A national air-sports federation, paid partly from public funds, will buy by open tender a racing quadcopter that pilots fly through a camera and goggles. Its clubs lend the aircraft to young members for training and league heats. They now have a mix of home-built machines that no two clubs can repair alike.

Aircraft arrive ready to fly except for battery, strap, radio and goggles. They are flown outdoors in dry weather at 5 to 35 °C, land hard on grass, and travel with propellers and antenna fitted. Club helpers do the repairs. The parts of the drive that wear or break must be sold separately for five years.

The maker is a small machining and moulding firm with its own electronics bench. Its router has no extraction for electrically conductive dust, and its moulds open in one straight line, without slides.

| Need | Target or limit |
|---|---|
| League class | 190 mm between diagonally opposite motor axes |
| Mass without battery | at most 370 g |
| Bay in the clubs' case | 290 × 290 × 120 mm |
| Full thrust | at least 6 times take-off weight |
| Clubs' battery | 4 cells, 14.8 V, 1,300 mAh, 170 g, about 75 × 35 × 30 mm, XT60 plug, 20 mm strap |
| Length of a heat | 2 minutes on one battery |
| Turn rate in flips | 1,000 degrees a second |
| Camera angle | 30 to 50 degrees up, set by hand |
| Video | 5.8 GHz, 200 mW, antenna on an SMA thread |
| Propeller change | one hand tool |
| Yearly volume | 1,000 |
| Works cost | at most €300 |

**Design reasoning**

**What the brief asks in numbers**

1. **Loads.** I reckon with 335 g, so take-off mass is 505 g and weight 4.95 N. Six times that is 29.7 N, or 7.4 N per rotor. A 2205-size motor gives at most 9.5 N, and I use that as the load on every rotor.

2. **Current.** A 1.3 Ah battery emptied in 2 minutes gives 39 A, about 10 A per motor. Full throttle takes about 27 A each, 108 A in all, and would empty it in 43 s. So the speed controllers are rated for 20 A, with 27 A for seconds.

**Fitting four rotors in the bay**

3. **X, not plus.** With arms fore-and-aft and sideways, the aircraft would span 190 + 124 = 314 mm and fit the bay only when turned by 45°. Set diagonally, the axes are 134.4 mm apart and the discs fill a 259 mm square. The camera also looks out between two propellers.

4. **Five-inch propellers.** At 124 mm across, neighbouring tips pass 10 mm apart. Six-inch ones would overlap.

**A frame in one plate**

5. **One plate.** Bolted-on arms could be replaced singly, but each joint adds screws and slack. I use one 4 mm plate with arms 18 mm wide. A broken arm therefore costs a plate.

6. **Carbon-epoxy, cut elsewhere.** Phenolic laminate would suit this router and the cost aim, but it is too soft and weak for racing. Carbon's dust conducts, so the plate is bought ready cut from a shop with extraction. Its fibres run along and across the arms.
   - Thrust at the arm's root: 9.5 N × 62 mm / 48 mm³ = 12 MPa, which is modest.
   - Stiffness: in phenolic, at about 8 GPa, the arm's tip would give 9.7 N/mm. With some 39 g of motor, guard and propeller on it, it would ring at 80 Hz at most. Carbon-epoxy, at about 50 GPa, gives 60 N/mm and 200 Hz.
   - Landing on one arm at 3 m/s, sprung to a stop in 20 mm: 0.505 kg × (3 m/s)² / 0.02 m = 230 N. At about 500 MPa the carbon arm bears 48 mm³ × 500 MPa / 62 mm = 390 N. A phenolic one, at about 100 MPa, would break at 77 N.

7. **Battery below, crosswise.** Strap slots would cut into the arms' roots. Instead the strap runs round the plate from nose to tail, under the power board. It has a gap 3 mm high there, and 24.5 mm between the spacers. Ears 74 mm across reach over nearly the battery's whole length, and a 3 mm pad keeps it off the screw heads.

**A pod between the propellers**

8. **Two flat side plates.** They are 2 mm phenolic, 40 mm apart on three standoffs. A moulded shell would need another tool. Up to 27.3 mm above the base plate the sides are only 40 mm long, and their corners pass 3 mm outside the discs. Above 29.3 mm, nose and tail reach out over the blades with 4.2 mm between. I estimate that the tips rise 2.5 mm in a flip, which leaves 1.7 mm.

9. **Fixing.** Each side stands on two tabs of unequal width, so it can't go in backwards. One M3 screw from below pulls on a square nut in a T-slot. Two screws and one plug free the whole pod.

10. **Antenna on the side.** On top of the pod, 69.5 mm up, a 61 mm whip would exceed the bay's height. From a jack in the left plate it ends 104 mm above the ground.

11. **Camera tilt.** The camera hangs in a bent 5052 channel. On each side one M2 screw is the pivot and another runs in a curved slot, whose ends stop it at 25 and 55 degrees. Under 50 g, an 18 g camera 10 mm from the pivot needs 0.09 N m. Four screws at 150 N, with friction of 0.15 at about 2.4 mm, hold 0.2 N m.

**Motors that clubs can take apart**

12. **Own motor round a bought stator.** Complete motors would be simpler to buy, but their spares would depend on someone else's catalogue. Only stator, magnets, bearings, shims and clips are bought. With the motor off its arm, one clip frees the rotor.

13. **Torque.** Lifting 9 N through a 124 mm disc takes 9^1.5 / √(2 × 1.2 × 0.0121) = 158 W at best, and about 290 W at 55 % efficiency. At 25,000 rpm that is 0.11 N m. The winding gives 4.15 mN m per ampere: 0.11 N m at 27 A and 0.08 at 20 A. Full throttle is thus a matter of seconds. Direct drive suffices.

14. **Shaft and bearings.** Propeller and bell have about 6.7 × 10⁻⁶ kg m² of inertia. At 2,618 rad/s, flipped at 17.5 rad/s, they load the shaft with 0.31 N m.
    - A 2.99 mm shaft sees 0.31 N m / 2.6 mm³ = about 120 MPa, which hardened 420 stainless bears easily.
    - The bearings' centres are 6 mm apart, so each takes 52 N, against a static rating of about 180 N for a 693ZZ.

15. **Threads.** The propeller sits on an M5 stud under an 8 mm self-locking nut. Clockwise rotors have left-hand threads, so a propeller that slips tightens its nut.

16. **Propeller.** It is polycarbonate with three blades. At 12 mm radius the outward pull is about 265 N over 23 mm², or 12 MPa. Lift adds at most 3 N × 33 mm / 6 mm³ = 17 MPa, and a fast flip about as much again. The sum of 46 MPa compares with about 60 at yield. The flip's share reverses at every turn, though, so fatigue governs and isn't shown: the blade roots' life must be worked out and tested.

17. **Guards.** A nylon cup under each motor shields the bell and opens toward the arm for the leads.

**Power and wires**

18. **Speed controllers on the arms.** Stacked in the pod they would heat each other. On the arms they lie 26 to 56 mm from the motor's axis, wholly under the propeller.

19. **Stack.** The power board is 3 mm above the plate, with the flight controller on spacers 5 mm above it, joined by a plug-in header. Arm wires leave through the pod's open front and rear. One six-wire loom serves transmitter and receiver, with a loop that lets the pod be lifted 40 mm.

20. **Battery leads.** These are 12 AWG, tied to the power board's tongue so that a pull on the plug spares the solder. The XT60 carries 120 A in bursts.

**Making**

- Side plates: routed from phenolic sheet. The carbon base plate comes ready cut, with its edges smoothed. Inside corners are round, and reliefs of 0.8 mm radius clear the tabs' roots.
- Guards and propellers: injection moulded, with draft and no undercuts. Propellers need a tool for each hand.
- Motor bases and caps: turned from aluminium bar, then milled. Both bearing seats are bored in one chucking.
- Rotor rings: turned from steel tube. Shafts: turned, hardened, ground.
- Camera plate and nut plates: laser-cut; the first is bent, the second tapped.
- Boards: etched and reflowed.
- Bought: stators, magnets, bearings, camera, transmitter, antenna, receiver, plug, standoffs, fasteners.

**Assembly and service**

1. Bond bearings and stator to the base. Press the shaft into the cap, bond ring and magnets, balance, lower the bell and clip it.
2. Screw guards and motors to the arms. Solder the speed controllers' wires, shrink on their sleeves and tie them to the arms.
3. Fit the power board and solder the arms' power wires while its pads lie open. Add the flight controller, solder its signal wires and check the directions of rotation, with the video transmitter not yet connected.
4. Build the pod round the camera, plug in its loom, lower it and screw it down.
5. Fit the propellers, the rear left one with its blades turned clear of the antenna jack. Then fit the antenna, before the transmitter gets any power.

Changing a motor means the propeller's nut, four screws, three soldered leads, and a new sleeve and two new ties for the speed controller.

**Check against the brief**

- Class: met, 190 mm.
- Mass: not shown. The 335 g are an estimate, only 9 % under the limit and without the plug's holder and the battery's shell; all parts must be weighed.
- Bay: met, 259 × 259 × 104 mm.
- Thrust: 4 × 9 N / 4.95 N = 7.3 on a full battery, met there by calculation; to be tested. At 14.8 V it could fall with the voltage squared to 5.6, a miss; then the winding or propeller must change.
- Battery and strap: met in size; missed for the plug, which still needs the holder that the last weak spot describes.
- Heat of 2 minutes: to be tested; it holds if the average stays under 9.7 A per motor, or 7.7 A with the usual fifth left in the battery to spare its cells.
- Flips at 1,000 degrees a second: to be tested. Shaft and bearings carry them, but the 1.7 mm over the blades must be proved with arms that flex.
- Camera angle: met, 25 to 55 degrees, by hand with a 1.5 mm key for the four tilt screws.
- Video: met by the bought transmitter, 5.8 GHz and 200 mW, and its SMA jack. Much of Europe allows only 25 mW without a licence, so the federation must be asked who holds one.
- Propeller change: met, one 8 mm spanner.
- Spares: met only in part. Propellers, guards, bearings and speed controllers can be sold singly. The motor base is sold with the stator that is glued to it; cap, shaft, ring and magnets are pressed and bonded together, so the bell is sold whole, even for a bent shaft; whether that will do is a question for the federation. The five years still have to be agreed with the suppliers of stators and bearings.
- League heats and hard landings: to be tested, once the battery has the shell that it still needs. A carbon arm bears 390 N against 230 N in a landing at 3 m/s. The rotors pass its 200 Hz at 12,000 rpm, so the flight controller's filter has to be set in flight.
- Dry weather, 5 to 35 °C: to be tested. Motors are open and unsealed.
- Cost: not costed; parts and work must be added up against the €300 before release. Flat phenolic pod plates and direct drive serve it; the carbon base plate adds to it.
- Volume of 1,000 a year: open. It means 4,000 motors, whose hours at lathe and bench must be worked out.
- Club repairs: open. A new motor needs soldering, and a new base plate the moving of everything on it; helpers must try both.

Weak spots:

- **The frame is the main one.** A crash at racing speed can still break a carbon arm, and that costs a whole plate from another shop. The plate conducts, so wires and sleeves mustn't chafe on it.
- The battery hangs lowest, so a flat landing strikes its cells first. It needs a shell, which the model lacks. This must come off with the battery, since a fixed skid reaching below it would make the aircraft too tall for the bay.
- The speed controllers need the propellers' wash. In it I estimate a rise of 40 K at 20 A, still to be measured; held at that current in still air they would burn. Each is therefore programmed to switch off within half a second when its rotor is blocked, as in long grass, and to throttle back when it runs hot; the temperature has to be set by test, since this costs thrust in flight.
- The battery leads must be folded under the tail and held by the battery's own lead, drawn tight under the strap. Left trailing, they lie only 10 mm below the blades. The plug must therefore get a fixed holder that keeps it and its leads off the blades. Straight behind the power board, the joined plugs would end nearly 70 mm behind the battery, whose own lead would have to reach there and turn back. So the holder belongs under the tail. Its place, the bend of the leads and the reach of the clubs' battery leads have to be worked out and tried. The battery's own lead stays loose, so the pilot must still draw it tight under the strap.

The model that follows doesn't have the plug's holder or the battery's shell yet; both must be made and tried before release.

design.py (build123d, millimetres) builds the pieces and their assembly, and ends with product, the parts list, where each made piece names the folder of its shop programs. Its other words: bodies: what moves as one, the first standing still; joins: how the copies of a body hold; joints: a tree, each at 0 in the pose drawn; holds_by: the pair that keeps a setting, or hand, or load; flexible: thin and springy; stops: copies that meet at the end of a range; cables: drawn only; order: each copy with the way it comes from, and how far; show: about six seconds of the product at work; in_place: wound, tied or threaded where it sits; yearly: how many are made in a year; spec: the ratings, loads, sizes and flows of such a product; turn: leaves its place by turning; aside: pushed off its place meanwhile; drives: what moves each axis; tools: tool points with their payload; balances: it walks, flies, swims or balances. Part 1 of 2:

FILE: design.py
"""The nose points to -y, the left side to +x."""
from math import acos, atan2, cos, degrees, hypot, radians, sin, sqrt, tan

from build123d import *

ON_FLOOR = (Align.CENTER, Align.CENTER, Align.MIN)
HANGING = (Align.CENTER, Align.CENTER, Align.MAX)
M3_CLEAR, M2_CLEAR = 3.2, 2.2
WASHER_D, WASHER_T = 7, 0.5  # ISO 7089 M3

# Cable ties; the aircraft stands on their heads
TIE_W, TIE_T = 2.5, 1
TIE_HEAD = (4.7, 5, 3.6)  # under the arm
TIE_AT = (47.5, 60)  # from the centre, along the arm

# Base plate
ARMS = {"front left": -45, "rear left": 45, "rear right": 135, "front right": 225}
ARM_R, ARM_W, BASE_T = 95, 18, 4
BELLY = TIE_HEAD[2]
DECK = BELLY + BASE_T  # the plate's top face: the pod's heights count from here
PAD_R, LOBE_R, LOBES, LOBE_STEP = 16.6, 6, 6, 40  # the scalloped motor pad
NOTCH_R, NOTCH_DEPTH = 1.5, 1.2
PAD_NECK, PAD_NECK_R = 21, 10
BODY_L, ROOT_R = 47, 4  # the pilot's 20 mm strap goes round it from nose to tail, under the power board and between its spacers
EAR_X, EAR_R, EAR_ROOT = 37, 7, 33  # the battery lies crosswise, with its ends under these ears
BATTERY_PAD = (34, 22, 3)  # keeps the battery off the screw heads
SHAFT_RELIEF = 8
TAB_PLAY, TAB_SHORT = 0.3, 0.4  # the slots' round ends stop the tabs' corners

# Pod; places on the side plate are (y, height above the deck)
POD_W, SIDE_T, NECK_L = 40, 2, 40
SIDE_X = (POD_W + SIDE_T) / 2
EAVE, EAVE_R = 29.3, 2  # nose and tail stay 4.2 above the blade tips, which rise 2.5 in a fast flip
TAIL_Y, TAIL_TOP = 30.5, 42
STANDOFFS = ((25, 46), (-9.5, 58.7), (-32.2, 32.5))
STANDOFF_D, STANDOFF_RIM = 5.5, 3.2
STANDOFF_THREAD, STANDOFF_CHAMFER = 8, 0.3
TABS = ((-12, 8), (12, 6))  # place, width: unequal, so that a plate can't go in backwards
TAB_H, RELIEF_R = 3.8, 0.8
NUT_SEAT, NUT_WINDOW, SCREW_SLOT_H = 7, (5.7, 3.3), 13  # the pod screws are tightened to 0.3 N m
SQUARE_NUT = (5.5, 2.4)  # DIN 557 M3
PIVOT, CAMERA_TILT, TILT_RANGE = (-11.5, 44), 39, (25, 55)
GRID, GRID_PITCH, GRID_HOLE = (5, 3), (4, 4.8), M2_CLEAR  # holes for the camera's side screws
SMA_AT, SMA_HOLE = (19.5, 36), 6.5  # panel hole of an SMA jack, 1/4-36
SIDE_HOLES = ((13.5, 48, 2.6), (2.5, 20, 2.6), (13.5, 21, GRID_HOLE), (13.5, 17, GRID_HOLE))
TAIL_SLOT_AT, TAIL_SLOT = (26, 38.5), (7, 2.5)  # on the right, the receiver's antenna and its tie pass through it
SIDE_SLOTS = ((-14.5, 28, 7, 1.6, 0), (*TAIL_SLOT_AT, *TAIL_SLOT, 90))  # place, length, width, angle

# Camera plate and camera: z is the lens axis, from the pivot
PLATE_T, PLATE_BEND_R, PLATE_SIZE, PLATE_CORNER = 1.2, 1.2, 35, 2
PLATE_FRONT = -10
PLATE_EAR_W, PLATE_EAR_TIP = 11, 3
LOCK_R = GRID_PITCH[1]  # the lock screw sits one hole behind the pivot
NUT_PLATE_W, NUT_PLATE_T = 5, 2
LENS_OPENING = 17.6
CAMERA_BOARD, CAMERA_T, CAMERA_HOLES, CAMERA_GAP = 32, 1.2, 28, 3  # 32 mm board camera
CAMERA_FRONT = PLATE_FRONT - PLATE_T - CAMERA_GAP
CAMERA_SOCKET, CAMERA_SOCKET_Y = (7, 4, 3), 11
LENS_D, LENS_FRONT, LENS_HEAD = 17, 5, 7
LENS_THREAD, HOLDER_D, HOLDER_FOOT, HOLDER_PITCH = 12, 14, (16, 16, 2.8), 20  # M12 x 0.5 mount
GLASS_D, GLASS_SUNK, GLASS_RISE = 10, 1.5, 1.3

# Motor guard
GUARD_R, GUARD_INSIDE_R, GUARD_FLOOR = 16, 14.4, 2
GUARD_TAIL, GUARD_MOUTH = 17.5, 21  # it is open toward the arm
GUARD_H = (7.3, 9, 13)  # at the mouth, beside the motor, at the tip
GUARD_DRAFT, GUARD_COVE = 0.75, 0.8

# Motor 2205, 2300 KV, 12 slots and 14 poles; heights from its mounting face, x along the arm
MOTOR_HOLES = ((16, 45), (19, 135))  # the 16 x 19 M3 pattern: spacing, angle
FLANGE_D, FLANGE_T, WINDOW_R, WINDOW_AT = 25.6, 4, 5, 12
TUBE_D, TUBE_H, STEP_D, TUBE_BORE = 9.96, 10, 11.5, 7  # glue gap under the stator
BEARING_ID, BEARING_OD, BEARING_W = 3, 8, 4  # 693ZZ
BEARING_SEAT = 8.02  # bored H7, with a gap for retaining compound
BEARING_LANDS, BALLS, BALL_D, BALL_R, SHIELD = (4.6, 6.8), 6, 1.6, 2.8, (0.3, 0.2)
STATOR_D, STATOR_BORE, STATOR_Z, STATOR_H, SLOTS = 22, 10, 6, 5, 12
YOKE_D, TOOTH_W, SHOE_T, SLOT_MOUTH = 12.8, 1.7, 0.8, 1.3
COIL_SPAN, COIL_W, COIL_OVER = (6.6, 9.8), (3.3, 4.8), 1.3
PHASE_D, PHASE_PITCH, PHASE_Z, PHASE_OUT = 1.6, 1.8, 2, 13.5  # 20 AWG leads
POLES, MAGNET_W, MAGNET_H, MAGNET_TOP, AIR_GAP, GLUE_GAP = 14, 4.4, 5.5, 11.5, 0.2, 0.02
MAGNET_PLAY = 0.1  # between two teeth of the cap
BELL_D, RING_BORE, RING_Z, RING_TOP = 27.9, 25.8, 4.7, 12.4
SPIGOT_D, SPIGOT_Z = RING_BORE - 2 * GLUE_GAP, 10.5  # bonded in the ring, which is too thin for a sure press fit
CAP_BAND, CAP_TOP, CAP_TOP_D = 14, 16.7, 20
CAP_BORE, CAP_FLOOR, CAP_HUB_D = 24, 14, 9  # the hub ends level with the spigot, on the upper shim
SEAT_D, SEAT_Z = 11, 17.5
STUD_D, STUD_PITCH, STUD_THREAD, STUD_TOP, STUD_ROOT_R = 5, 0.8, 23.5, 32.5, 0.4  # M5
VENTS, VENT_R, VENT_W, VENT_ANGLE = 6, 10.8, 2.2, 28
CAP_HOLE_R, CAP_HOLE_D = 7.8, 3.5
SHAFT_D, SHAFT_Z, SHAFT_TOP = 2.99, -2.4, 15.9  # ground h5; it slides out of the bearings with the bell
SHAFT_NOSE_D, SHAFT_NOSE_L = 2.4, 1  # leads it into the hub, and lands on the hole's flat floor
SHAFT_SEAT_D, SHAFT_SEAT_TOP, SHAFT_DRILL = 2.98, 15.3, 2.8  # reamed H6, 0.01 tight, and sealed with retaining compound
SHIM_D, SHIM_T = 6, 0.5  # DIN 988
GROOVE_D, GROOVE_W, CLIP_D, CLIP_T = 2.3, 0.7, 6, 0.6  # DIN 6799
END_PLAY = 0.1  # with the shaft pressed home; the lower shim is chosen to suit
CLIP_Z = -SHIM_T - END_PLAY - CLIP_T
LEAD_IN = 0.3

# Propeller 5 x 3.5 x 3: on a full battery it takes about 27 A and gives 9 N at 25,000 rpm
BLADES, HUB_D, HUB_H, HUB_DRAFT, PROP_BORE = 3, 13.5, 7.5, 0.6, 5.05
ROOT_FILLET, BORE_CHAMFER = 1, 0.5  # the chamfer clears the stud's root
BLADE_Z = HUB_H / 2  # the middle of every chord lies at this height, so that the blade's pull doesn't bend it
BLADE = (  # radius, chord, blade angle, thickness, thickness at the edges, leading edge ahead of the blade's line
    (4, 10.2, 14, 3.4, 1.5, 4.9),
    (12, 12.6, 23, 2.4, 1.05, 5.8),
    (20, 14.6, 23.5, 1.85, 0.9, 6.6),
    (30, 15.4, 21, 1.7, 0.9, 7),
    (40, 15, 19, 1.6, 0.9, 6.9),
    (50, 13.4, 16, 1.5, 0.9, 6.4),
    (57, 11.6, 14, 1.4, 0.9, 5.7),
    (60.5, 9.4, 13, 1.35, 0.9, 4.7),
    (62, 6, 13, 1.3, 0.9, 3))  # edges and tips thick enough to fill
CREST, CAMBER = 0.45, 0.15  # the thickest place along the chord; how far its middle stands up, of the thickness
CLOCKWISE, ANTICLOCKWISE = -1, 1  # seen from above
ROTORS = {"front left": (CLOCKWISE, 101), "rear left": (ANTICLOCKWISE, 114), "rear right": (CLOCKWISE, 93), "front right": (ANTICLOCKWISE, 114)}

# Speed controller; x along the arm
ESC_AT, SLEEVE_L, SLEEVE_W, SLEEVE_H, SLEEVE_R, SLEEVE_T = 54, 30.5, 16.6, 7.3, 2, 0.3
SLEEVE_TUCK = 0.2  # it shrinks in at both ends
BOARD_T = 1.6
ESC_L, ESC_W, ESC_CORNER = 28, SLEEVE_W - 2 * SLEEVE_T, 1
ESC_Z = (SLEEVE_H - BOARD_T) / 2
ESC_PAD_X, ESC_POWER_Y, ESC_SIGNAL_Y, ESC_PHASE_Y = 12, 5, 1.1, 4.8
PAD_HOLE = 1.6  # solder fills it, and joins a heavy pad to the inner layers

# Board stack, 36 mm boards on the 30.5 mm pattern
STACK_PITCH, STACK_BOARD, STACK_CORNER = 30.5, 36, 2.75
SPACER_D, LOW_SPACER, HIGH_SPACER = 6, 3, 5
POWER_Z = LOW_SPACER
FLIGHT_Z = POWER_Z + BOARD_T + HIGH_SPACER
POWER_TAIL = 30  # the power board runs on to here, for the capacitor and the rear arms' pads
TONGUE_W, TONGUE_END, TONGUE_CORNER = 15, 48, 1
LEAD_TIE_Y, TIE_NOTCH = 44.5, (1.2, 3.4, 0.6)  # depth, length, radius: a tie takes the plug's pull off the solder
# Bare pads of opposite poles lie 2.2 apart or more
BATTERY_PAD_Y, BATTERY_PAD_SIZE, POWER_PAD_SIZE = 36.6, (4.8, 10.4), (3.3, 5)
NOSE_PADS, TAIL_PADS = ((2.8, 15), (8.4, 15)), ((14, 27.5), (14, 22))  # for an arm's inner and outer wire
SIGNAL_PAD_X, SIGNAL_PAD_Y = (6.8, 9.2), 16.2
HEADER_X, HEADER_PINS, HEADER_PITCH, HEADER_PIN, HEADER_HOLE = 15, 4, 2, 0.5, 0.8  # 2 mm pin header between the boards
HEADER_BAR, HEADER_OUT, HEADER_TAIL, HEADER_SOCKET_H, HEADER_SLOT = 2, 2.6, 2.4, 2.8, 0.75
SOCKET_Y, SOCKET_PITCH, SOCKET_H = 14.8, 1, 4.25  # the pod's upright JST SH socket, at the open tail

PLUG_SIZE, PLUG_X, PLUG_Y, PLUG_PITCH = (15.6, 15.8, 8.1), -7.5, 80, 7.2
PLUG_WALL, PLUG_ROOM, PLUG_KEY, PLUG_PIN_D = 0.9, 8, 2.4, 3.5
CUP_D, CUP_L = 3.6, 4  # solder cups
SHEATH_L, HOOK_W, HOOK_L, HOOK_T, HOOK_BARB = 7, 3, 5, 0.7, 0.3
LEAD_D, CORE_D, CORE_START, CORE_END = 4.2, 2.6, 32.5, 41.5
LEAD_Z = LEAD_D / 2  # they lie on the power board

# Video transmitter, antenna, receiver; z is the SMA axis, from the inside of the left plate
VTX_SIZE, VTX_CAN, VTX_SOCKET = (19, 1.2, 26), (15, 2.6, 17), (8, 3, 4)
SMA_D, SMA_PITCH, SMA_L, SMA_FLANGE = 6.35, 0.706, 11, 2  # 1/4-36; past its nut stand 7.2, and a plug to MIL-STD-348 needs 5.54
SMA_AF, SMA_NUT_T, COUPLING = 8, 1.8, (5.6, 11.6)
ELBOW_AT, ELBOW = 15.5, 7
ANTENNA_LEAN, NECK_D, COLLAR_D, COLLAR = 7, 5, 6, (12, 15)
WHIP_D, WHIP_FLARE, WHIP_TIP_D, WHIP_L = 5.8, (43, 48), 7, 61
RECEIVER_SIZE, RECEIVER_AT, TAPE_T = (10, 18, 2.8), (14.5, 31), 0.5
COAX_D, AERIAL_START, AERIAL_L = 1.13, 5, 31  # the receiver's quarter-wave wire, from the outside of the right plate

POWER_D, SIGNAL_D, PLUG_WIRE_D = 2.2, 1.1, 0.8  # 18, 26 and 30 AWG
LOOM_R = 3.2  # the tightest bend of a 30 AWG wire


def polar(r, angle):
    return r * cos(radians(angle)), r * sin(radians(angle))


def belt(wheels):
    """The face inside a belt that runs anticlockwise round circles (x, y, radius); a negative radius is a hollow corner."""
    spans = []
    for (x0, y0, r0), (x1, y1, r1) in zip(wheels, wheels[1:] + wheels[:1]):
        out = Vector(polar(1, degrees(atan2(y1 - y0, x1 - x0) - acos((r0 - r1) / hypot(x1 - x0, y1 - y0)))))
        spans.append((Vector(x0, y0) + out * r0, Vector(x1, y1) + out * r1))
    edges = []
    for (start, end), (onward, _) in zip(spans, spans[1:] + spans[:1]):
        edges.append(Edge.make_line(start, end))
        if (onward - end).length > 1e-6:
            edges.append(Edge.make_tangent_arc(end, (end - start).normalized(), onward))
    return Face(Wire(edges))


MOTOR_SCREWS = [polar(way * spacing / 2, angle) for spacing, angle in MOTOR_HOLES for way in (1, -1)]
STACK_POSTS = [(x * STACK_PITCH / 2, y * STACK_PITCH / 2) for x in (1, -1) for y in (1, -1)]
CAMERA_SCREWS = [(x * CAMERA_HOLES / 2, y * CAMERA_HOLES / 2) for x in (1, -1) for y in (1, -1)]
HOLDER_SCREWS = [(side * HOLDER_PITCH / 2, 0) for side in (1, -1)]
NUT_PLATE_HOLES = [(side * LOCK_R / 2, 0) for side in (1, -1)]
CORNERS = ((1, -1), (1, 1), (-1, 1), (-1, -1))  # in the order of the arms
BATTERY_PADS = [(PLUG_X + side * PLUG_PITCH / 2, BATTERY_PAD_Y) for side in (1, -1)]  # plus, minus
POWER_PADS = [[(sx * x, sy * y) for x, y in (TAIL_PADS if sy > 0 else NOSE_PADS)[::-sx * sy]] for sx, sy in CORNERS]
HEADER_PADS = [(HEADER_X, (n - (HEADER_PINS - 1) / 2) * HEADER_PITCH) for n in range(HEADER_PINS)]
TAIL_WEB = TAIL_Y - TAIL_SLOT_AT[0] - TAIL_SLOT[1] / 2  # what the antenna tie goes round
COAX_OFF = TAIL_WEB / 2 + TIE_T + COAX_D / 2  # the receiver's antenna, ahead of that web's middle
ESC_POWER_PADS = [(-ESC_PAD_X, side * ESC_POWER_Y) for side in (-1, 1)]
ESC_PHASE_PADS = [(ESC_PAD_X, n * ESC_PHASE_Y) for n in (1, 0, -1)]


# Frame

def base_outline():
    """Four arms with scalloped pads; straight between them at nose and tail, where the strap lies; an ear on each side."""
    beside = ARM_W / 2 + ROOT_R
    straight_root = (BODY_L / 2 + ROOT_R) * sqrt(2) - beside
    pad = []
    for k in range(2 * LOBES - 1):
        reach, r = (PAD_R - NOTCH_DEPTH + NOTCH_R, -NOTCH_R) if k % 2 else (PAD_R - LOBE_R, LOBE_R)
        x, y = polar(reach, (k - LOBES + 1) * LOBE_STEP / 2)
        pad.append((ARM_R + x, y, r))
    neck_x, neck_y = ARM_R - PAD_NECK, ARM_W / 2 + PAD_NECK_R
    wheels = []
    for k, angle in enumerate(ARMS.values()):
        roots = (EAR_ROOT, straight_root) if k % 2 else (straight_root, EAR_ROOT)
        arm = [(roots[0], -beside, -ROOT_R), (neck_x, -neck_y, -PAD_NECK_R), *pad, (neck_x, neck_y, -PAD_NECK_R), (roots[1], beside, -ROOT_R)]
        wheels += [(*tuple(Vector(x, y).rotate(Axis.Z, angle))[:2], r) for x, y, r in arm]
        if k % 2 == 0:
            wheels.append((*polar(EAR_X - EAR_R, angle + 45), EAR_R))
    return belt(wheels)


def make_base_plate():
    outline = base_outline()
    (near, _), (far, slant) = MOTOR_HOLES
    with BuildPart() as plate:
        with BuildSketch():
            add(outline)
            with PolarLocations(ARM_R, len(ARMS), 45):
                Circle(SHAFT_RELIEF / 2, mode=Mode.SUBTRACT)
                with PolarLocations((near + far) / 4, 4, slant):  # slots take either pair of motor screws
                    SlotCenterToCenter((far - near) / 2, M3_CLEAR, mode=Mode.SUBTRACT)
            for y, width in TABS:
                with Locations((SIDE_X, y), (-SIDE_X, y)):
                    SlotCenterToCenter(width - TAB_SHORT, SIDE_T + TAB_PLAY, rotation=90, mode=Mode.SUBTRACT)
        extrude(amount=BASE_T)
        with Locations(*STACK_POSTS, (SIDE_X, 0), (-SIDE_X, 0)):
            Hole(M3_CLEAR / 2)
    return plate.part


def make_side_plate():
    half, window_w, window_h = NECK_L / 2, *NUT_WINDOW
    outline = belt([(half, 0, 0), (half + EAVE_R, EAVE - EAVE_R, -EAVE_R), (TAIL_Y - EAVE_R, EAVE + EAVE_R, EAVE_R), (TAIL_Y - EAVE_R, TAIL_TOP, EAVE_R),
                    *[(y, z, STANDOFF_RIM) for y, z in STANDOFFS], (-half - EAVE_R, EAVE - EAVE_R, -EAVE_R), (-half, 0, 0)])
    with BuildPart() as plate:
        with BuildSketch():
            add(outline)
            for y, width in TABS:
                with Locations((y, 0)):
                    Rectangle(width, 2 * TAB_H)
                    with GridLocations(width + 2 * RELIEF_R, 0, 2, 1):
                        Circle(RELIEF_R, mode=Mode.SUBTRACT)  # lets the cutter clear the tab's root
            SlotOverall(2 * SCREW_SLOT_H, M3_CLEAR, rotation=90, mode=Mode.SUBTRACT)  # T-slot for the screw from below
            with Locations((0, NUT_SEAT + WASHER_T + window_h / 2)):
                RectangleRounded(window_w, window_h, RELIEF_R, mode=Mode.SUBTRACT)  # its walls keep the square nut from turning
            with Locations((0, NUT_SEAT + RELIEF_R)):
                SlotCenterToCenter(WASHER_D, 2 * RELIEF_R, mode=Mode.SUBTRACT)  # a flat seat for the whole washer
            for y, z, length, width, angle in SIDE_SLOTS:
                with Locations((y, z)):
                    SlotOverall(length, width, rotation=angle, mode=Mode.SUBTRACT)
        extrude(amount=SIDE_T)
        with Locations(Location(PIVOT, 90 - CAMERA_TILT)):
            with GridLocations(*GRID_PITCH, *GRID):
                Hole(GRID_HOLE / 2)
        with Locations(*STANDOFFS):
            Hole(M3_CLEAR / 2)
        for y, z, d in (*SIDE_HOLES, (*SMA_AT, SMA_HOLE)):
            with Locations((y, z)):
                Hole(d / 2)
    return plate.part


def make_standoff():
    """Tapped M3 at both ends."""
    with BuildPart() as standoff:
        Cylinder(STANDOFF_D / 2, POD_W, align=ON_FLOOR)
        chamfer(standoff.edges().filter_by(GeomType.CIRCLE), STANDOFF_CHAMFER)
        with Locations((0, 0, 0), (0, 0, POD_W - STANDOFF_THREAD)):
            Cylinder(1.5, STANDOFF_THREAD, align=ON_FLOOR, mode=Mode.SUBTRACT)
    return standoff.part


# The lock screw, seen from the camera, at the two ends of the tilt: degrees from straight behind the pivot
LOCK_PLAY = degrees((M2_CLEAR - 2) / 2 / LOCK_R)
LOCK_SWING = (TILT_RANGE[0] - CAMERA_TILT + LOCK_PLAY, TILT_RANGE[1] - CAMERA_TILT - LOCK_PLAY)


def make_camera_plate():
    """A channel of black aluminium; its ears turn on the pivot screws, and the lock screws run in their curved slots."""
    back, outer = PLATE_FRONT - PLATE_T, PLATE_BEND_R + PLATE_T
    with BuildPart() as plate:
        with BuildSketch(Plane.XZ) as channel:
            with Locations((0, back)):
                RectangleRounded(POD_W, POD_W, outer, align=(Align.CENTER, Align.MIN))
            with Locations((0, PLATE_FRONT)):
                RectangleRounded(POD_W - 2 * PLATE_T, POD_W, PLATE_BEND_R, align=(Align.CENTER, Align.MIN), mode=Mode.SUBTRACT)
            with Locations((0, PLATE_EAR_TIP)):
                Rectangle(2 * POD_W, POD_W, align=(Align.CENTER, Align.MIN), mode=Mode.SUBTRACT)
        extrude(amount=PLATE_EAR_W / 2, both=True)
        fillet(plate.edges().filter_by(Axis.X).group_by(Axis.Z)[-1], PLATE_CORNER)
        with BuildSketch(Plane.XY.offset(back)):
            RectangleRounded(PLATE_SIZE, PLATE_SIZE, PLATE_CORNER)
        extrude(amount=PLATE_T)
        Hole(LENS_OPENING / 2)
        with Locations(*CAMERA_SCREWS):
            Hole(M2_CLEAR / 2)
        with BuildSketch(Plane.YZ):
            Circle(M2_CLEAR / 2)
            with BuildLine(mode=Mode.PRIVATE):
                swing = CenterArc((0, 0), LOCK_R, 270 + LOCK_SWING[0], LOCK_SWING[1] - LOCK_SWING[0])
            SlotArc(swing, M2_CLEAR)
        extrude(amount=POD_W, both=True, mode=Mode.SUBTRACT)
    return plate.part


def make_nut_plate():
    """Both screws of one side draw it against the camera plate's ear, which is so clamped to the side plate."""
    with BuildPart() as plate:
        with BuildSketch():
            SlotCenterToCenter(LOCK_R, NUT_PLATE_W)
        extrude(amount=NUT_PLATE_T)
        with Locations(*NUT_PLATE_HOLES):
            Hole(1)  # tapped M2
    return plate.part


def make_guard():
    """A cup under and round the motor, highest at the arm's tip and open toward the arm."""
    wall = GUARD_R - GUARD_INSIDE_R
    outside = belt([(0, 0, GUARD_R), (-GUARD_TAIL, GUARD_MOUTH / 2, 0), (-GUARD_TAIL, -GUARD_MOUTH / 2, 0)])
    mouth = GUARD_MOUTH / 2 - wall - 1
    inside = belt([(0, 0, GUARD_INSIDE_R), (-GUARD_TAIL - 2, mouth, 0), (-GUARD_TAIL - 2, -mouth, 0)])
    low, middle, high = GUARD_H
    with BuildPart() as guard:
        extrude(outside, amount=high + 1, taper=GUARD_DRAFT)
        extrude(inside.moved(Pos(Z=GUARD_FLOOR)), amount=high, taper=-GUARD_DRAFT, mode=Mode.SUBTRACT)
        floor = guard.faces().filter_by(Plane.XY).sort_by(Axis.Z)[1]
        fillet(floor.edges().sort_by(Axis.X)[1:], GUARD_COVE)
        with BuildSketch(Plane.XZ):
            with BuildLine():
                ThreePointArc((-GUARD_TAIL, low), (0, middle), (GUARD_R, high))
                Polyline((GUARD_R, high), (GUARD_R, 2 * high), (-GUARD_TAIL, 2 * high), (-GUARD_TAIL, low))
            make_face()
        extrude(amount=2 * GUARD_R, both=True, mode=Mode.SUBTRACT)
        Hole(SHAFT_RELIEF / 2)
        with Locations(*MOTOR_SCREWS):
            Hole(M3_CLEAR / 2)
    return guard.part


# Motor

def make_motor_base():
    """Four arms with M3 holes, and a tube with a bearing seat at each end; the stator stands on the step."""
    seat, bore, tube = BEARING_SEAT / 2, TUBE_BORE / 2, TUBE_D / 2
    with BuildPart() as base:
        with BuildSketch(Plane.XZ):
            Polygon((seat + LEAD_IN, 0), (FLANGE_D / 2, 0), (FLANGE_D / 2, FLANGE_T), (STEP_D / 2, FLANGE_T), (STEP_D / 2, STATOR_Z), (tube, STATOR_Z),
                    (tube, TUBE_H - LEAD_IN), (tube - LEAD_IN, TUBE_H), (seat + LEAD_IN, TUBE_H), (seat, TUBE_H - LEAD_IN), (seat, TUBE_H - BEARING_W),
                    (bore, TUBE_H - BEARING_W), (bore, BEARING_W), (seat, BEARING_W), (seat, LEAD_IN), align=None)
        revolve(axis=Axis.Z)
        with PolarLocations(WINDOW_AT, 4):
            Hole(WINDOW_R)  # air comes in here, and the leads go out
        with Locations(*MOTOR_SCREWS):
            Hole(1.5)  # tapped M3
    return base.part


def make_motor_cap():
    """The vented top of the bell: a hub for the shaft below, a solid M5 stud above, and teeth on the spigot that space the magnets."""
    stud, seat, drill = STUD_D / 2, SHAFT_SEAT_D / 2, SHAFT_DRILL / 2
    with BuildPart() as cap:
        with BuildSketch(Plane.XZ) as section:
            Polygon((CAP_BORE / 2, SPIGOT_Z), (SPIGOT_D / 2 - LEAD_IN, SPIGOT_Z), (SPIGOT_D / 2, SPIGOT_Z + LEAD_IN), (SPIGOT_D / 2, RING_TOP), (BELL_D / 2, RING_TOP),
                    (BELL_D / 2, CAP_BAND), (CAP_TOP_D / 2, CAP_TOP), (SEAT_D / 2, CAP_TOP), (SEAT_D / 2, SEAT_Z), (stud, SEAT_Z),
                    (stud, STUD_TOP - 2 * LEAD_IN), (stud - 2 * LEAD_IN, STUD_TOP), (0, STUD_TOP),
                    (0, SHAFT_TOP), (drill, SHAFT_TOP), (drill, SHAFT_SEAT_TOP), (seat, SHAFT_SEAT_TOP), (seat, SPIGOT_Z + LEAD_IN), (seat + LEAD_IN, SPIGOT_Z),
                    (CAP_HUB_D / 2, SPIGOT_Z), (CAP_HUB_D / 2, CAP_FLOOR), (CAP_BORE / 2, CAP_FLOOR), align=None)
            fillet(section.vertices().sort_by_distance((stud, SEAT_Z))[0], STUD_ROOT_R)
        revolve(axis=Axis.Z)
        with BuildSketch(Plane.XY.offset(SPIGOT_Z)):
            with PolarLocations(CAP_BORE / 2, POLES):
                Rectangle(BELL_D - CAP_BORE, MAGNET_W + MAGNET_PLAY)
        extrude(amount=MAGNET_TOP - SPIGOT_Z, mode=Mode.SUBTRACT)
        with BuildSketch(Plane.XY.offset(CAP_FLOOR)):
            with BuildLine(mode=Mode.PRIVATE):
                vent = CenterArc((0, 0), VENT_R, -VENT_ANGLE / 2, VENT_ANGLE)
            with PolarLocations(0, VENTS):
                SlotArc(vent, VENT_W)
        extrude(amount=CAP_TOP - CAP_FLOOR, mode=Mode.SUBTRACT)
        with PolarLocations(CAP_HOLE_R, VENTS, 180 / VENTS):
            Hole(CAP_HOLE_D / 2)
    return cap.part


def make_left_hand_motor_cap():
    """The same with a left-hand thread, for the clockwise rotors: a propeller that slips then tightens its nut."""
    return make_motor_cap()


def make_rotor_ring():
    """The steel ring that carries the magnets and closes their field."""
    with BuildPart() as ring:
        with BuildSketch(Plane.XY.offset(RING_Z)):
            Circle(BELL_D / 2)
            Circle(RING_BORE / 2, mode=Mode.SUBTRACT)
        extrude(amount=RING_TOP - RING_Z)
    return ring.part


def make_motor_shaft():
    with BuildPart() as shaft:
        with Locations((0, 0, SHAFT_Z)):
            Cylinder(SHAFT_D / 2, SHAFT_TOP - SHAFT_NOSE_L - SHAFT_Z, align=ON_FLOOR)
        chamfer(shaft.edges().filter_by(GeomType.CIRCLE).sort_by(Axis.Z)[0], LEAD_IN)
        with Locations((0, 0, SHAFT_TOP - SHAFT_NOSE_L)):
            Cone(SHAFT_D / 2, SHAFT_NOSE_D / 2, SHAFT_NOSE_L, align=ON_FLOOR)
        with BuildSketch(Plane.XY.offset(CLIP_Z)):
            Circle(SHAFT_D)
            Circle(GROOVE_D / 2, mode=Mode.SUBTRACT)
        extrude(amount=GROOVE_W, mode=Mode.SUBTRACT)
    return shaft.part


def make_stator_stack():
    with BuildPart() as stack:
        with BuildSketch(Plane.XY.offset(STATOR_Z)):
            Circle(STATOR_D / 2)
            Circle(STATOR_D / 2 - SHOE_T, mode=Mode.SUBTRACT)
            with PolarLocations(STATOR_D / 2, SLOTS, 180 / SLOTS):
                Rectangle(4 * SHOE_T, SLOT_MOUTH, mode=Mode.SUBTRACT)
            with PolarLocations(0, SLOTS):
                Rectangle((STATOR_D - SHOE_T) / 2, TOOTH_W, align=(Align.MIN, Align.CENTER))
            Circle(YOKE_D / 2)
            Circle(STATOR_BORE / 2, mode=Mode.SUBTRACT)
        extrude(amount=STATOR_H)
    return stack.part


def make_stator_windings():
    """Twelve coils, the wires that cross under them, and the three leads."""
    middle, (inner, outer) = STATOR_Z + STATOR_H / 2, COIL_SPAN
    with BuildPart() as coil:
        for r, width in zip(COIL_SPAN, COIL_W):
            with BuildSketch(Plane.YZ.offset(r)):
                with Locations((0, middle)):
                    RectangleRounded(width, STATOR_H + 2 * COIL_OVER, COIL_OVER)
        loft()
        with Locations((0, 0, middle)):
            Box(STATOR_D, TOOTH_W, STATOR_H, mode=Mode.SUBTRACT)
    root, top = -(outer - PHASE_D / 2 - 0.2), STATOR_Z - 0.3
    with BuildPart() as lead:
        with BuildLine():
            FilletPolyline((root, 0, top), (root, 0, PHASE_Z), (-PHASE_OUT, 0, PHASE_Z), radius=PHASE_D)
        with BuildSketch(Plane((root, 0, top))):
            Circle(PHASE_D / 2)
        sweep()
    with BuildPart() as windings:
        with PolarLocations(0, SLOTS):
            add(coil.part)
        with BuildSketch(Plane.XY.offset(STATOR_Z - COIL_OVER + 0.2)):
            Circle(inner + 0.8)
            Circle(inner - 0.2, mode=Mode.SUBTRACT)
        extrude(amount=0.7)
        with GridLocations(0, PHASE_PITCH, 1, 3):
            add(lead.part)
    return windings.part


def make_magnet():
    """An arc with parallel flanks."""
    with BuildPart() as magnet:
        with BuildSketch(Plane.XY.offset(MAGNET_TOP)):
            Circle(RING_BORE / 2 - GLUE_GAP)
            Circle(STATOR_D / 2 + AIR_GAP, mode=Mode.SUBTRACT)
            Rectangle(RING_BORE, MAGNET_W, align=(Align.MIN, Align.CENTER), mode=Mode.INTERSECT)
        extrude(amount=-MAGNET_H)
    return magnet.part


def make_sleeve(bore, d, length):
    """A spacer or shim."""
    with BuildPart() as sleeve:
        Cylinder(d / 2, length, align=ON_FLOOR)
        Hole(bore / 2)
    return sleeve.part


def make_bearing_outer():
    """The outer ring with its balls and two shields."""
    sunk, shield_t = SHIELD
    with BuildPart() as ring:
        Cylinder(BEARING_OD / 2, BEARING_W, align=ON_FLOOR)
        chamfer(ring.edges().filter_by(GeomType.CIRCLE), sunk / 2)
        Hole(BEARING_LANDS[1] / 2)
        with BuildSketch(Plane.XY.offset(sunk), Plane.XY.offset(BEARING_W - sunk - shield_t)):
            Circle(BEARING_LANDS[1] / 2)
            Circle(BEARING_LANDS[0] / 2 + 0.1, mode=Mode.SUBTRACT)
        extrude(amount=shield_t)
        with Locations((0, 0, BEARING_W / 2)):
            with PolarLocations(BALL_R, BALLS):
                Sphere(BALL_D / 2, rotation=(0, 0, 180))
    return ring.part


def make_bearing_inner():
    with BuildPart() as ring:
        Cylinder(BEARING_LANDS[0] / 2, BEARING_W, align=ON_FLOOR)
        Hole(BEARING_ID / 2)
        with Locations((0, 0, BEARING_W / 2)):
            Torus(BALL_R, BALL_D / 2 + 0.03, mode=Mode.SUBTRACT)
    return ring.part


def make_clip():
    with BuildPart() as clip:
        with BuildSketch():
            Circle(CLIP_D / 2)
            Circle(GROOVE_D / 2, mode=Mode.SUBTRACT)
            Polygon((0, -0.97), (1, -0.97), (CLIP_D / 2, -1.6), (CLIP_D / 2, 1.6), (1, 0.97), (0, 0.97), align=None, mode=Mode.SUBTRACT)
        extrude(amount=CLIP_T)
    return clip.part


# Propeller

def blade_point(row, hand, along, up):
    """A point of the blade's section: along its chord from 0 at the leading edge to 1, and up from the chord."""
    r, chord, angle, _, _, lead = row
    back, drop = polar(chord, angle)
    return Vector(r, hand * (lead - along * back), BLADE_Z + (0.5 - along) * drop + up)


def blade_section(row, hand):
    thick, edge = row[3:5]
    top = [blade_point(row, hand, *p) for p in ((0, edge / 2), (CREST, thick * (CAMBER + 0.5)), (1, edge / 2))]
    under = [blade_point(row, hand, *p) for p in ((0, -edge / 2), (CREST, thick * (CAMBER - 0.5)), (1, -edge / 2))]
    sides = [Edge.make_spline(points, parameters=[0, CREST, 1]) for points in (top, under)]
    return Face(Wire([sides[0], Edge.make_line(top[-1], under[-1]), sides[1], Edge.make_line(under[0], top[0])]))


def make_propeller(hand):
    sections, lean = [blade_section(row, hand) for row in BLADE], HUB_H * tan(radians(HUB_DRAFT))
    with BuildPart() as blade:
        loft(sections)
    with BuildPart() as propeller:
        Cone(HUB_D / 2, HUB_D / 2 - lean, HUB_H, rotation=(0, 0, 180), align=ON_FLOOR)
        with PolarLocations(0, BLADES):
            add(blade.part)
        fillet(propeller.faces().filter_by(GeomType.CONE).edges().filter_by(GeomType.BSPLINE), ROOT_FILLET)
        Cone(PROP_BORE / 2 + BORE_CHAMFER, PROP_BORE / 2, BORE_CHAMFER, align=ON_FLOOR, mode=Mode.SUBTRACT)
        with Locations((0, 0, BORE_CHAMFER)):
            Cone(PROP_BORE / 2, PROP_BORE / 2 + lean, HUB_H - BORE_CHAMFER, align=ON_FLOOR, mode=Mode.SUBTRACT)
    return propeller.part


def make_propeller_cw():
    return make_propeller(CLOCKWISE)


def make_propeller_ccw():
    return make_propeller(ANTICLOCKWISE)


# Boards and what holds them

def make_power_board():
    side, corner, tip = STACK_BOARD / 2 - STACK_CORNER, STACK_CORNER, TONGUE_CORNER
    left, right = PLUG_X + TONGUE_W / 2, PLUG_X - TONGUE_W / 2
    outline = belt([(side, -side, corner), (side, POWER_TAIL - corner, corner), (left + tip, POWER_TAIL + tip, -tip), (left - tip, TONGUE_END - tip, tip),
                    (right + tip, TONGUE_END - tip, tip), (right - tip, POWER_TAIL + tip, -tip), (-side, POWER_TAIL - corner, corner), (-side, -side, corner)])
    with BuildPart() as board:
        with BuildSketch():
            add(outline)
            depth, length, r = TIE_NOTCH
            with Locations((PLUG_X, LEAD_TIE_Y)):
                with GridLocations(TONGUE_W, 0, 2, 1):
                    RectangleRounded(2 * depth, length, r, mode=Mode.SUBTRACT)
        extrude(amount=BOARD_T)
        with Locations(*STACK_POSTS):
            Hole(M3_CLEAR / 2)
        with Locations(*BATTERY_PADS, *[pad for pair in POWER_PADS for pad in pair]):
            Hole(PAD_HOLE / 2)
        with Locations(*HEADER_PADS):
            Hole(HEADER_HOLE / 2)
    return board.part


def make_flight_controller():
    with BuildPart() as board:
        with BuildSketch():
            RectangleRounded(STACK_BOARD, STACK_BOARD, STACK_CORNER)
        extrude(amount=BOARD_T)
        with Locations(*STACK_POSTS):
            Hole(M3_CLEAR / 2)
        with Locations(*HEADER_PADS):
            Hole(HEADER_HOLE / 2)
    return board.part


def make_stack_socket():
    """On the power board, whose top is z = 0. Its contact springs are left out"""
    with BuildPart() as socket:
        Box(HEADER_PITCH, HEADER_PINS * HEADER_PITCH, HEADER_SOCKET_H, align=ON_FLOOR)
        with GridLocations(0, HEADER_PITCH, 1, HEADER_PINS):
            Box(HEADER_PIN, HEADER_PIN, HEADER_TAIL, align=HANGING)
            with Locations((0, 0, HEADER_SOCKET_H)):
                Box(HEADER_SLOT, HEADER_SLOT, HEADER_OUT, align=HANGING, mode=Mode.SUBTRACT)
                Cone(HEADER_SLOT / 2, HEADER_SLOT / 2 + LEAD_IN, LEAD_IN, align=HANGING, mode=Mode.SUBTRACT)
    return socket.part


def make_stack_header():
    """Under the flight controller, whose underside is z = 0; it plugs in as that slides down the four screws."""
    with BuildPart() as header:
        Box(HEADER_PITCH, HEADER_PINS * HEADER_PITCH, HEADER_BAR, align=HANGING)
        with Locations((0, 0, HEADER_TAIL)):
            with GridLocations(0, HEADER_PITCH, 1, HEADER_PINS):
                Box(HEADER_PIN, HEADER_PIN, HEADER_TAIL + HEADER_BAR + HEADER_OUT, align=HANGING)
    return header.part


def make_speed_controller():
    with BuildPart() as board:
        with BuildSketch():
            RectangleRounded(ESC_L, ESC_W, ESC_CORNER)
        extrude(amount=BOARD_T)
        with Locations(*ESC_POWER_PADS, *ESC_PHASE_PADS):
            Hole(PAD_HOLE / 2)
    return board.part


def make_shrink_sleeve():
    """Heat-shrink tube as it lies on the speed controller."""
    stations = ((-SLEEVE_L / 2, SLEEVE_TUCK), (-ESC_L / 2, 0), (ESC_L / 2, 0), (SLEEVE_L / 2, SLEEVE_TUCK))
    with BuildPart() as sleeve:
        for wall, mode in ((0, Mode.ADD), (SLEEVE_T, Mode.SUBTRACT)):
            for x, tuck in stations:
                with BuildSketch(Plane.YZ.offset(x)):
                    with Locations((0, SLEEVE_H / 2)):
                        RectangleRounded(SLEEVE_W - 2 * wall, SLEEVE_H - 2 * (wall + tuck), SLEEVE_R - wall)
            loft(ruled=True, mode=mode)
    return sleeve.part


def make_tie(corners):
    """Drawn closed round corners (y, z, radius), with the tail cut off and the head under the lowest."""
    inside, outside = belt(corners), belt([(y, z, r + TIE_T) for y, z, r in corners])
    with BuildPart() as tie:
        with BuildSketch(Plane.YZ):
            add(outside)
            add(inside, mode=Mode.SUBTRACT)
        extrude(amount=TIE_W / 2, both=True)
        with BuildSketch(Plane.XY.offset(corners[0][1])):
            RectangleRounded(*TIE_HEAD[:2], TIE_T)
        extrude(amount=-TIE_HEAD[2])
    return tie.part


def make_cable_tie():
    """Round arm and sleeve; z = 0 is the deck."""
    arm, shoulder, top = ARM_W / 2, SLEEVE_W / 2 - SLEEVE_R, SLEEVE_H - SLEEVE_R
    return make_tie([(arm, -BASE_T, 0), (arm, 0, 0), (shoulder, top, SLEEVE_R), (-shoulder, top, SLEEVE_R), (-arm, 0, 0), (-arm, -BASE_T, 0)])


def make_lead_tie():
    """Round the power board's tongue and the battery leads; z = 0 is the board's top."""
    waist, lead = TONGUE_W / 2 - TIE_NOTCH[0], PLUG_PITCH / 2
    return make_tie([(waist, -BOARD_T, 0), (waist, 0, 0), (lead, LEAD_Z, LEAD_Z), (-lead, LEAD_Z, LEAD_Z), (-waist, 0, 0), (-waist, -BOARD_T, 0)])


def make_antenna_tie():
    """Round the web behind the side plate's tail slot; z = 0 is the plate's outside. Its tail is left on, to carry the receiver's antenna"""
    web = TAIL_WEB / 2
    loop = make_tie([(web, 0, 0), (web, SIDE_T, 0), (-web, SIDE_T, 0), (-web, 0, 0)])
    with BuildPart() as tie:
        add(loop)
        with Locations((0, web + TIE_T / 2, 0)):
            Box(TIE_W, TIE_T, AERIAL_START + AERIAL_L, align=HANGING)
    return tie.part


def make_antenna_sleeve():
    """Heat-shrink tube over that tail and the wire beside it"""
    half, back, front = TIE_W / 2, TAIL_WEB / 2, TAIL_WEB / 2 + TIE_T
    corners = [(half, back, 0), (half, front, 0), (0, COAX_OFF, COAX_D / 2), (-half, front, 0), (-half, back, 0)]
    inside, outside = belt(corners), belt([(x, y, r + SLEEVE_T) for x, y, r in corners])
    with BuildPart() as sleeve:
        with BuildSketch(Plane.XY.offset(-AERIAL_START)):
            add(outside)
            add(inside, mode=Mode.SUBTRACT)
        extrude(amount=-AERIAL_L)
    return sleeve.part


def plug_section(wall):
    """The XT60's keyed outline, seen along the pins."""
    w, h, key = PLUG_SIZE[0] / 2 - wall, PLUG_SIZE[2] / 2 - wall, PLUG_KEY - wall / 2
    r = 1.2 - wall
    return belt([(w - r, -h + r, r), (w - r, h - r, r), (-w + key + r, h - r, r), (-w + r, h - key - r, r), (-w + r, -h + key + r, r), (-w + key + r, -h + r, r)])


def sheath_hooks():
    """Two barbed tongues of the sheath, let into the plug's top and bottom."""
    face, under = PLUG_SIZE[2] / 2, PLUG_SIZE[2] / 2 - HOOK_T
    with BuildPart() as hooks:
        with BuildSketch(Plane.YZ):
            Polygon((face, 0), (face, HOOK_L), (under, HOOK_L), (under - HOOK_BARB, HOOK_L - 1), (under, HOOK_L - 1), (under, 0), align=None)
        extrude(amount=HOOK_W / 2, both=True)
        mirror(about=Plane.XZ)
    return hooks.part


def make_battery_plug():
    """XT60, male, along z from the sheath."""
    outside, room, hooks = plug_section(0), plug_section(PLUG_WALL), sheath_hooks()
    floor = PLUG_SIZE[1] - PLUG_ROOM
    with BuildPart() as plug:
        extrude(outside, amount=PLUG_SIZE[1])
        extrude(room.moved(Pos(Z=floor)), amount=PLUG_ROOM, mode=Mode.SUBTRACT)
        with Locations((PLUG_PITCH / 2, 0, floor), (-PLUG_PITCH / 2, 0, floor)):
            Cylinder(PLUG_PIN_D / 2, PLUG_ROOM - 1, align=ON_FLOOR)
        with GridLocations(PLUG_PITCH, 0, 2, 1):
            Cylinder(CUP_D / 2, CUP_L, align=HANGING)
            Cylinder(CORE_D / 2 + GLUE_GAP, CUP_L, align=HANGING, mode=Mode.SUBTRACT)
        add(hooks, mode=Mode.SUBTRACT)
    return plug.part


def make_plug_sheath():
    """The cover that snaps on over the plug's cups once they are soldered."""
    hooks = sheath_hooks()
    with BuildPart() as sheath:
        with BuildSketch():
            RectangleRounded(PLUG_SIZE[0] - 1, PLUG_SIZE[2], 3)
        extrude(amount=-SHEATH_L, taper=5)
        with GridLocations(PLUG_PITCH, 0, 2, 1):
            Hole(LEAD_D / 2 + 0.05)
        add(hooks)
    return sheath.part


def make_battery_lead():
    """From its bare end, pressed down into the solder on the power board's pad at z = 0, to the plug's cup."""
    with BuildPart() as lead:
        with Locations(Plane((0, CORE_END, LEAD_Z), z_dir=(0, 1, 0))):
            Cylinder(LEAD_D / 2, PLUG_Y - CUP_L - CORE_END, align=ON_FLOOR)
            Cylinder(CORE_D / 2, PLUG_Y - CORE_END, align=ON_FLOOR)
        with BuildSketch(Plane.XZ.offset(-CORE_END)):
            with Locations((0, LEAD_Z)):
                Circle(CORE_D / 2)
            Rectangle(CORE_D, LEAD_Z, align=(Align.CENTER, Align.MIN))
        extrude(amount=CORE_END - CORE_START)
    return lead.part


# Video and radio

def make_camera_board():
    back = CAMERA_FRONT - CAMERA_T
    with BuildPart() as board:
        with BuildSketch(Plane.XY.offset(back)):
            RectangleRounded(CAMERA_BOARD, CAMERA_BOARD, 1.5)
        extrude(amount=CAMERA_T)
        with Locations(*CAMERA_SCREWS, *HOLDER_SCREWS):
            Hole(M2_CLEAR / 2)
        with Locations((0, -2, back)):
            Box(10, 10, 1.2, align=HANGING)  # video processor
        with Locations((9.5, -7, back), (-9.5, -7, back)):
            Box(4, 5, 1.5, align=HANGING)  # memory and regulator
        with Locations((0, CAMERA_SOCKET_Y, back)):
            Box(*CAMERA_SOCKET, align=HANGING)
    return board.part


def make_camera_lens():
    """The holder and the lens barrel that is screwed into it."""
    head, r = LENS_FRONT - LENS_HEAD, LENS_D / 2
    with BuildPart() as lens:
        with BuildSketch(Plane.XZ):
            Polygon((0, CAMERA_FRONT), (HOLDER_D / 2, CAMERA_FRONT), (HOLDER_D / 2, head - 2), (LENS_THREAD / 2, head - 2), (LENS_THREAD / 2, head),
                    (r - 1, head), (r, head + 1), (r, LENS_FRONT - 0.5), (r - 0.5, LENS_FRONT), (r - 1.5, LENS_FRONT),
                    (GLASS_D / 2 + 0.5, LENS_FRONT - GLASS_SUNK), (0, LENS_FRONT - GLASS_SUNK), align=None)
        revolve(axis=Axis.Z)
        with BuildSketch(Plane.XY.offset(CAMERA_FRONT)):
            Rectangle(*HOLDER_FOOT[:2])
            SlotCenterToCenter(HOLDER_PITCH, 4)
        extrude(amount=HOLDER_FOOT[2])
        with Locations(*HOLDER_SCREWS):
            Hole(1)  # tapped M2
    return lens.part


def make_camera_glass():
    foot = LENS_FRONT - GLASS_SUNK
    with BuildPart() as glass:
        with BuildSketch(Plane.XZ):
            with BuildLine():
                Polyline((0, foot + GLASS_RISE), (0, foot), (GLASS_D / 2, foot))
                TangentArc((0, foot + GLASS_RISE), (GLASS_D / 2, foot), tangent=(1, 0))
            make_face()
        revolve(axis=Axis.Z)
    return glass.part


def make_transmitter():
    with BuildPart() as transmitter:
        with Locations((0, 0, -SMA_FLANGE)):
            Box(*VTX_SIZE, align=HANGING)
        with Locations((0, VTX_SIZE[1] / 2, -SMA_FLANGE - 4)):
            Box(*VTX_CAN, align=(Align.CENTER, Align.MIN, Align.MAX))
        with Locations((0, VTX_SIZE[1] / 2, -SMA_FLANGE - VTX_SIZE[2])):
            Box(*VTX_SOCKET, align=(Align.CENTER, Align.MIN, Align.MIN))
    return transmitter.part


def make_transmitter_jack():
    with BuildPart() as jack:
        with BuildSketch():
            RegularPolygon(SMA_AF / 2, 6, major_radius=False)
        extrude(amount=-SMA_FLANGE)
        Cylinder(SMA_D / 2, SMA_L, align=ON_FLOOR)
    return jack.part


def make_antenna_elbow():
    """Right-angle SMA plug; the whip leaves it along y."""
    start, end = COUPLING
    with BuildPart() as elbow:
        with BuildSketch(Plane.XY.offset(start)):
            RegularPolygon(SMA_AF / 2, 6, major_radius=False)
        extrude(amount=end - start)
        with Locations((0, 0, end)):
            Cylinder(NECK_D / 2, ELBOW_AT + ELBOW / 2 + 0.4 - end, align=ON_FLOOR)
        Cylinder(SMA_D / 2, SMA_L, align=ON_FLOOR, mode=Mode.SUBTRACT)
        with Locations((0, 0, ELBOW_AT)):
            Box(ELBOW, ELBOW, ELBOW)
        with Locations(Plane((0, 0, ELBOW_AT), z_dir=(0, 1, 0))):
            Cylinder(NECK_D / 2, COLLAR[0], align=ON_FLOOR)
            with Locations((0, 0, COLLAR[0])):
                Cylinder(COLLAR_D / 2, COLLAR[1] - COLLAR[0], align=ON_FLOOR)
    return elbow.part


def make_antenna_whip():
    tip = WHIP_TIP_D / 2
    with BuildPart() as whip:
        with BuildSketch(Plane.XY.offset(ELBOW_AT)):
            with BuildLine():
                Polyline((0, WHIP_L), (0, COLLAR[1]), (WHIP_D / 2, COLLAR[1]), (WHIP_D / 2, WHIP_FLARE[0]), (tip, WHIP_FLARE[1]), (tip, WHIP_L - tip))
                TangentArc((tip, WHIP_L - tip), (0, WHIP_L), tangent=(0, 1))
            make_face()
        revolve(axis=Axis((0, 0, ELBOW_AT), (0, 1, 0)))
    return whip.part


def make_pad(length, width, height):
    """The sleeved receiver, the tape under it, or the battery pad."""
    with BuildPart() as pad:
        with BuildSketch():
            RectangleRounded(length, width, 1)
        extrude(amount=height)
    return pad.part


# Standard fasteners

def make_button_screw(length):
    """ISO 7380 M3."""
    with BuildPart() as screw:
        with BuildSketch(Plane.XZ):
            with BuildLine():
                Polyline((1.3, 1.65), (0, 1.65), (0, -length), (1.15, -length), (1.5, 0.35 - length), (1.5, 0), (2.85, 0), (2.85, 0.25))
                RadiusArc((2.85, 0.25), (1.3, 1.65), -3.4)
            make_face()
        revolve(axis=Axis.Z)
        with BuildSketch(Plane.XY.offset(1.65)):
            RegularPolygon(1, 6, major_radius=False)
        extrude(amount=-1.1, mode=Mode.SUBTRACT)
    return screw.part


def make_cap_screw(length):
    """ISO 4762 M2."""
    with BuildPart() as screw:
        Cylinder(1.9, 2, align=ON_FLOOR)
        Cylinder(1, length, align=HANGING)
        chamfer([screw.edges().group_by(Axis.Z)[k][0] for k in (0, -1)], 0.2)
        with BuildSketch(Plane.XY.offset(2)):
            RegularPolygon(0.75, 6, major_radius=False)
        extrude(amount=-1.1, mode=Mode.SUBTRACT)
    return screw.part


def make_nut(d, across, height, insert=0):
    """A hexagon nut; insert is the height of a lock nut's collar."""
    with BuildPart() as nut:
        with BuildSketch():
            RegularPolygon(across / 2, 6, major_radius=False)
        extrude(amount=height)
        with BuildSketch(Plane.XZ):
            corner = across / sqrt(3) + 0.1
            rise = (corner - across / 2) * tan(radians(30))
            Polygon((0, 0), (across / 2, 0), (corner, rise), (corner, height - rise), (across / 2, height), (0, height), align=None)
        revolve(axis=Axis.Z, mode=Mode.INTERSECT)
        if insert:
            with Locations((0, 0, height)):
                Cylinder(0.47 * across, insert, align=ON_FLOOR)
            fillet(nut.edges().group_by(Axis.Z)[-1], 0.08 * across)
        Hole(d / 2)
    return nut.part


def make_square_nut():
    """DIN 557 M3."""
    side, height = SQUARE_NUT
    with BuildPart() as nut:
        Box(side, side, height, align=ON_FLOOR)
        Hole(1.5)
    return nut.part


# Places

ON_DECK = Pos(Z=DECK)
FROM_BELOW = Rot(X=180)

ARM = [ON_DECK * Rot(Z=angle) for angle in ARMS.values()]
MOTOR = [arm * Pos(ARM_R, 0, GUARD_FLOOR) for arm in ARM]
ROTOR = [Pos(motor.position) * Rot(Z=angle) for motor, (_, angle) in zip(MOTOR, ROTORS.values())]
ESC = [arm * Pos(ESC_AT, 0, ESC_Z) for arm in ARM]
BEARING_Z = (0, TUBE_H - BEARING_W)
CAMERA = ON_DECK * Pos(0, *PIVOT) * Rot(X=90 - CAMERA_TILT)
ON_POWER_BOARD = ON_DECK * Pos(Z=POWER_Z + BOARD_T)
PLUG = ON_POWER_BOARD * Pos(PLUG_X, PLUG_Y, LEAD_Z) * Rot(X=-90)


def on_side(x, y=0, z=0):
    """On a plane across the pod at x: its own x runs to the tail, its y up, its z to the left."""
    return ON_DECK * Plane((x, y, z), (0, 1, 0), (1, 0, 0)).location


SMA = on_side(POD_W / 2, *SMA_AT)
VTX = SMA * Rot(Z=90)
ANTENNA = SMA * Rot(Z=-ANTENNA_LEAN)
RECEIVER = on_side(-POD_W / 2, *RECEIVER_AT)
OUTWARD = {1: Rot(Y=90), -1: Rot(Y=-90)}  # z to the left, z to the right
OUTSIDE = POD_W / 2 + SIDE_T
AERIAL = on_side(-OUTSIDE, TAIL_Y - TAIL_WEB / 2, TAIL_SLOT_AT[1]) * Rot(Z=90)

if __name__ == "__main__":
    side_plate, standoff, guard = make_side_plate(), make_standoff(), make_guard()
    motor_base, motor_cap, rotor_ring, motor_shaft = make_motor_base(), make_motor_cap(), make_rotor_ring(), make_motor_shaft()
    left_hand_motor_cap, square_nut = make_left_hand_motor_cap(), make_square_nut()
    stator_stack, stator_windings, magnet, clip = make_stator_stack(), make_stator_windings(), make_magnet(), make_clip()
    bearing_outer, bearing_inner = make_bearing_outer(), make_bearing_inner()
    shim, washer = make_sleeve(BEARING_ID, SHIM_D, SHIM_T), make_sleeve(M3_CLEAR, WASHER_D, WASHER_T)
    propeller_cw, propeller_ccw, propeller_nut = make_propeller_cw(), make_propeller_ccw(), make_nut(STUD_D, 8, 4.7, 1.5)
    speed_controller, shrink_sleeve, cable_tie, battery_lead = make_speed_controller(), make_shrink_sleeve(), make_cable_tie(), make_battery_lead()
    low_spacer, high_spacer = make_sleeve(M3_CLEAR, SPACER_D, LOW_SPACER), make_sleeve(M3_CLEAR, SPACER_D, HIGH_SPACER)
    camera_spacer = make_sleeve(M2_CLEAR, 4, CAMERA_GAP)
    m3 = {length: make_button_screw(length) for length in (8, 10, 16, 20)}
    m2 = {length: make_cap_screw(length) for length in (4, 6, 8)}
    nut_plate, m2_lock_nut, m3_lock_nut = make_nut_plate(), make_nut(2, 4, 1.6, 0.6), make_nut(3, 5.5, 2.4, 1.6)
    assembly = Compound(children=[
        Pos(Z=BELLY) * make_base_plate(),  # Base plate-1
        *[arm * Pos(X=ARM_R) * guard for arm in ARM],  # Guard
        *[motor * motor_base for motor in MOTOR],  # Motor base
        *[motor * stator_stack for motor in MOTOR],  # Stator stack
        *[motor * stator_windings for motor in MOTOR],  # Stator windings
        *[motor * Pos(Z=z) * bearing_outer for motor in MOTOR for z in BEARING_Z],  # Bearing outer ring
        *[rotor * Pos(Z=z) * bearing_inner for rotor in ROTOR for z in BEARING_Z],  # Bearing inner ring
        *[rotor * left_hand_motor_cap for rotor in ROTOR[::2]],  # Left-hand motor cap
        *[rotor * motor_cap for rotor in ROTOR[1::2]],  # Motor cap
        *[rotor * rotor_ring for rotor in ROTOR],  # Rotor ring
        *[rotor * Rot(Z=k * 360 / POLES) * magnet for rotor in ROTOR for k in range(0, POLES, 2)],  # Magnet
        *[rotor * Rot(Z=k * 360 / POLES) * magnet for rotor in ROTOR for k in range(1, POLES, 2)],  # South magnet
        *[rotor * motor_shaft for rotor in ROTOR],  # Motor shaft
        *[rotor * Pos(Z=z) * shim for rotor in ROTOR for z in (CLIP_Z + CLIP_T, TUBE_H)],  # Shim
        *[Pos(rotor.position) * Pos(Z=CLIP_Z) * clip for rotor in ROTOR],  # Shaft clip
        *[arm * Pos(ARM_R + x, y, -BASE_T) * FROM_BELOW * washer for arm in ARM for x, y in MOTOR_SCREWS],  # Motor washer
        *[arm * Pos(ARM_R + x, y, -BASE_T - WASHER_T) * FROM_BELOW * m3[10] for arm in ARM for x, y in MOTOR_SCREWS],  # Motor screw
        *[rotor * Pos(Z=SEAT_Z) * propeller_cw for rotor in ROTOR[::2]],  # Propeller CW
        *[rotor * Pos(Z=SEAT_Z) * propeller_ccw for rotor in ROTOR[1::2]],  # Propeller CCW
        *[rotor * Pos(Z=SEAT_Z + HUB_H) * propeller_nut for rotor in ROTOR[::2]],  # Black propeller nut
        *[rotor * Pos(Z=SEAT_Z + HUB_H) * propeller_nut for rotor in ROTOR[1::2]],  # Red propeller nut
        *[esc * speed_controller for esc in ESC],  # Speed controller
        *[arm * Pos(X=ESC_AT) * shrink_sleeve for arm in ARM],  # Shrink sleeve
        *[arm * Pos(X=r) * cable_tie for arm in ARM for r in TIE_AT],  # Cable tie
        *[Pos(x, y, BELLY) * FROM_BELOW * m3[20] for x, y in STACK_POSTS],  # Stack screw
        *[Pos(x, y, DECK) * low_spacer for x, y in STACK_POSTS],  # Low spacer
        Pos(Z=DECK + POWER_Z) * make_power_board(),  # Power board-1
        ON_POWER_BOARD * Pos(X=HEADER_X) * make_stack_socket(),  # Stack socket-1
        *[Pos(x, y, DECK + POWER_Z + BOARD_T) * high_spacer for x, y in STACK_POSTS],  # High spacer
        Pos(Z=DECK + FLIGHT_Z) * make_flight_controller(),  # Flight controller-1
        Pos(HEADER_X, 0, DECK + FLIGHT_Z) * make_stack_header(),  # Stack header-1
        *[Pos(x, y, DECK + FLIGHT_Z + BOARD_T) * m3_lock_nut for x, y in STACK_POSTS],  # Stack nut
        ON_POWER_BOARD * Pos(X=PLUG_X + PLUG_PITCH / 2) * battery_lead,  # Red battery lead-1
        ON_POWER_BOARD * Pos(X=PLUG_X - PLUG_PITCH / 2) * battery_lead,  # Black battery lead-1
        ON_POWER_BOARD * Pos(PLUG_X, LEAD_TIE_Y) * Rot(Z=90) * make_lead_tie(),  # Lead tie-1
        Pos(Z=BELLY) * FROM_BELOW * make_pad(*BATTERY_PAD),  # Battery pad-1
        PLUG * make_battery_plug(),  # Battery plug-1
        PLUG * make_plug_sheath(),  # Plug sheath-1
        *[on_side(x) * side_plate for x in (POD_W / 2, -OUTSIDE)],  # Side plate
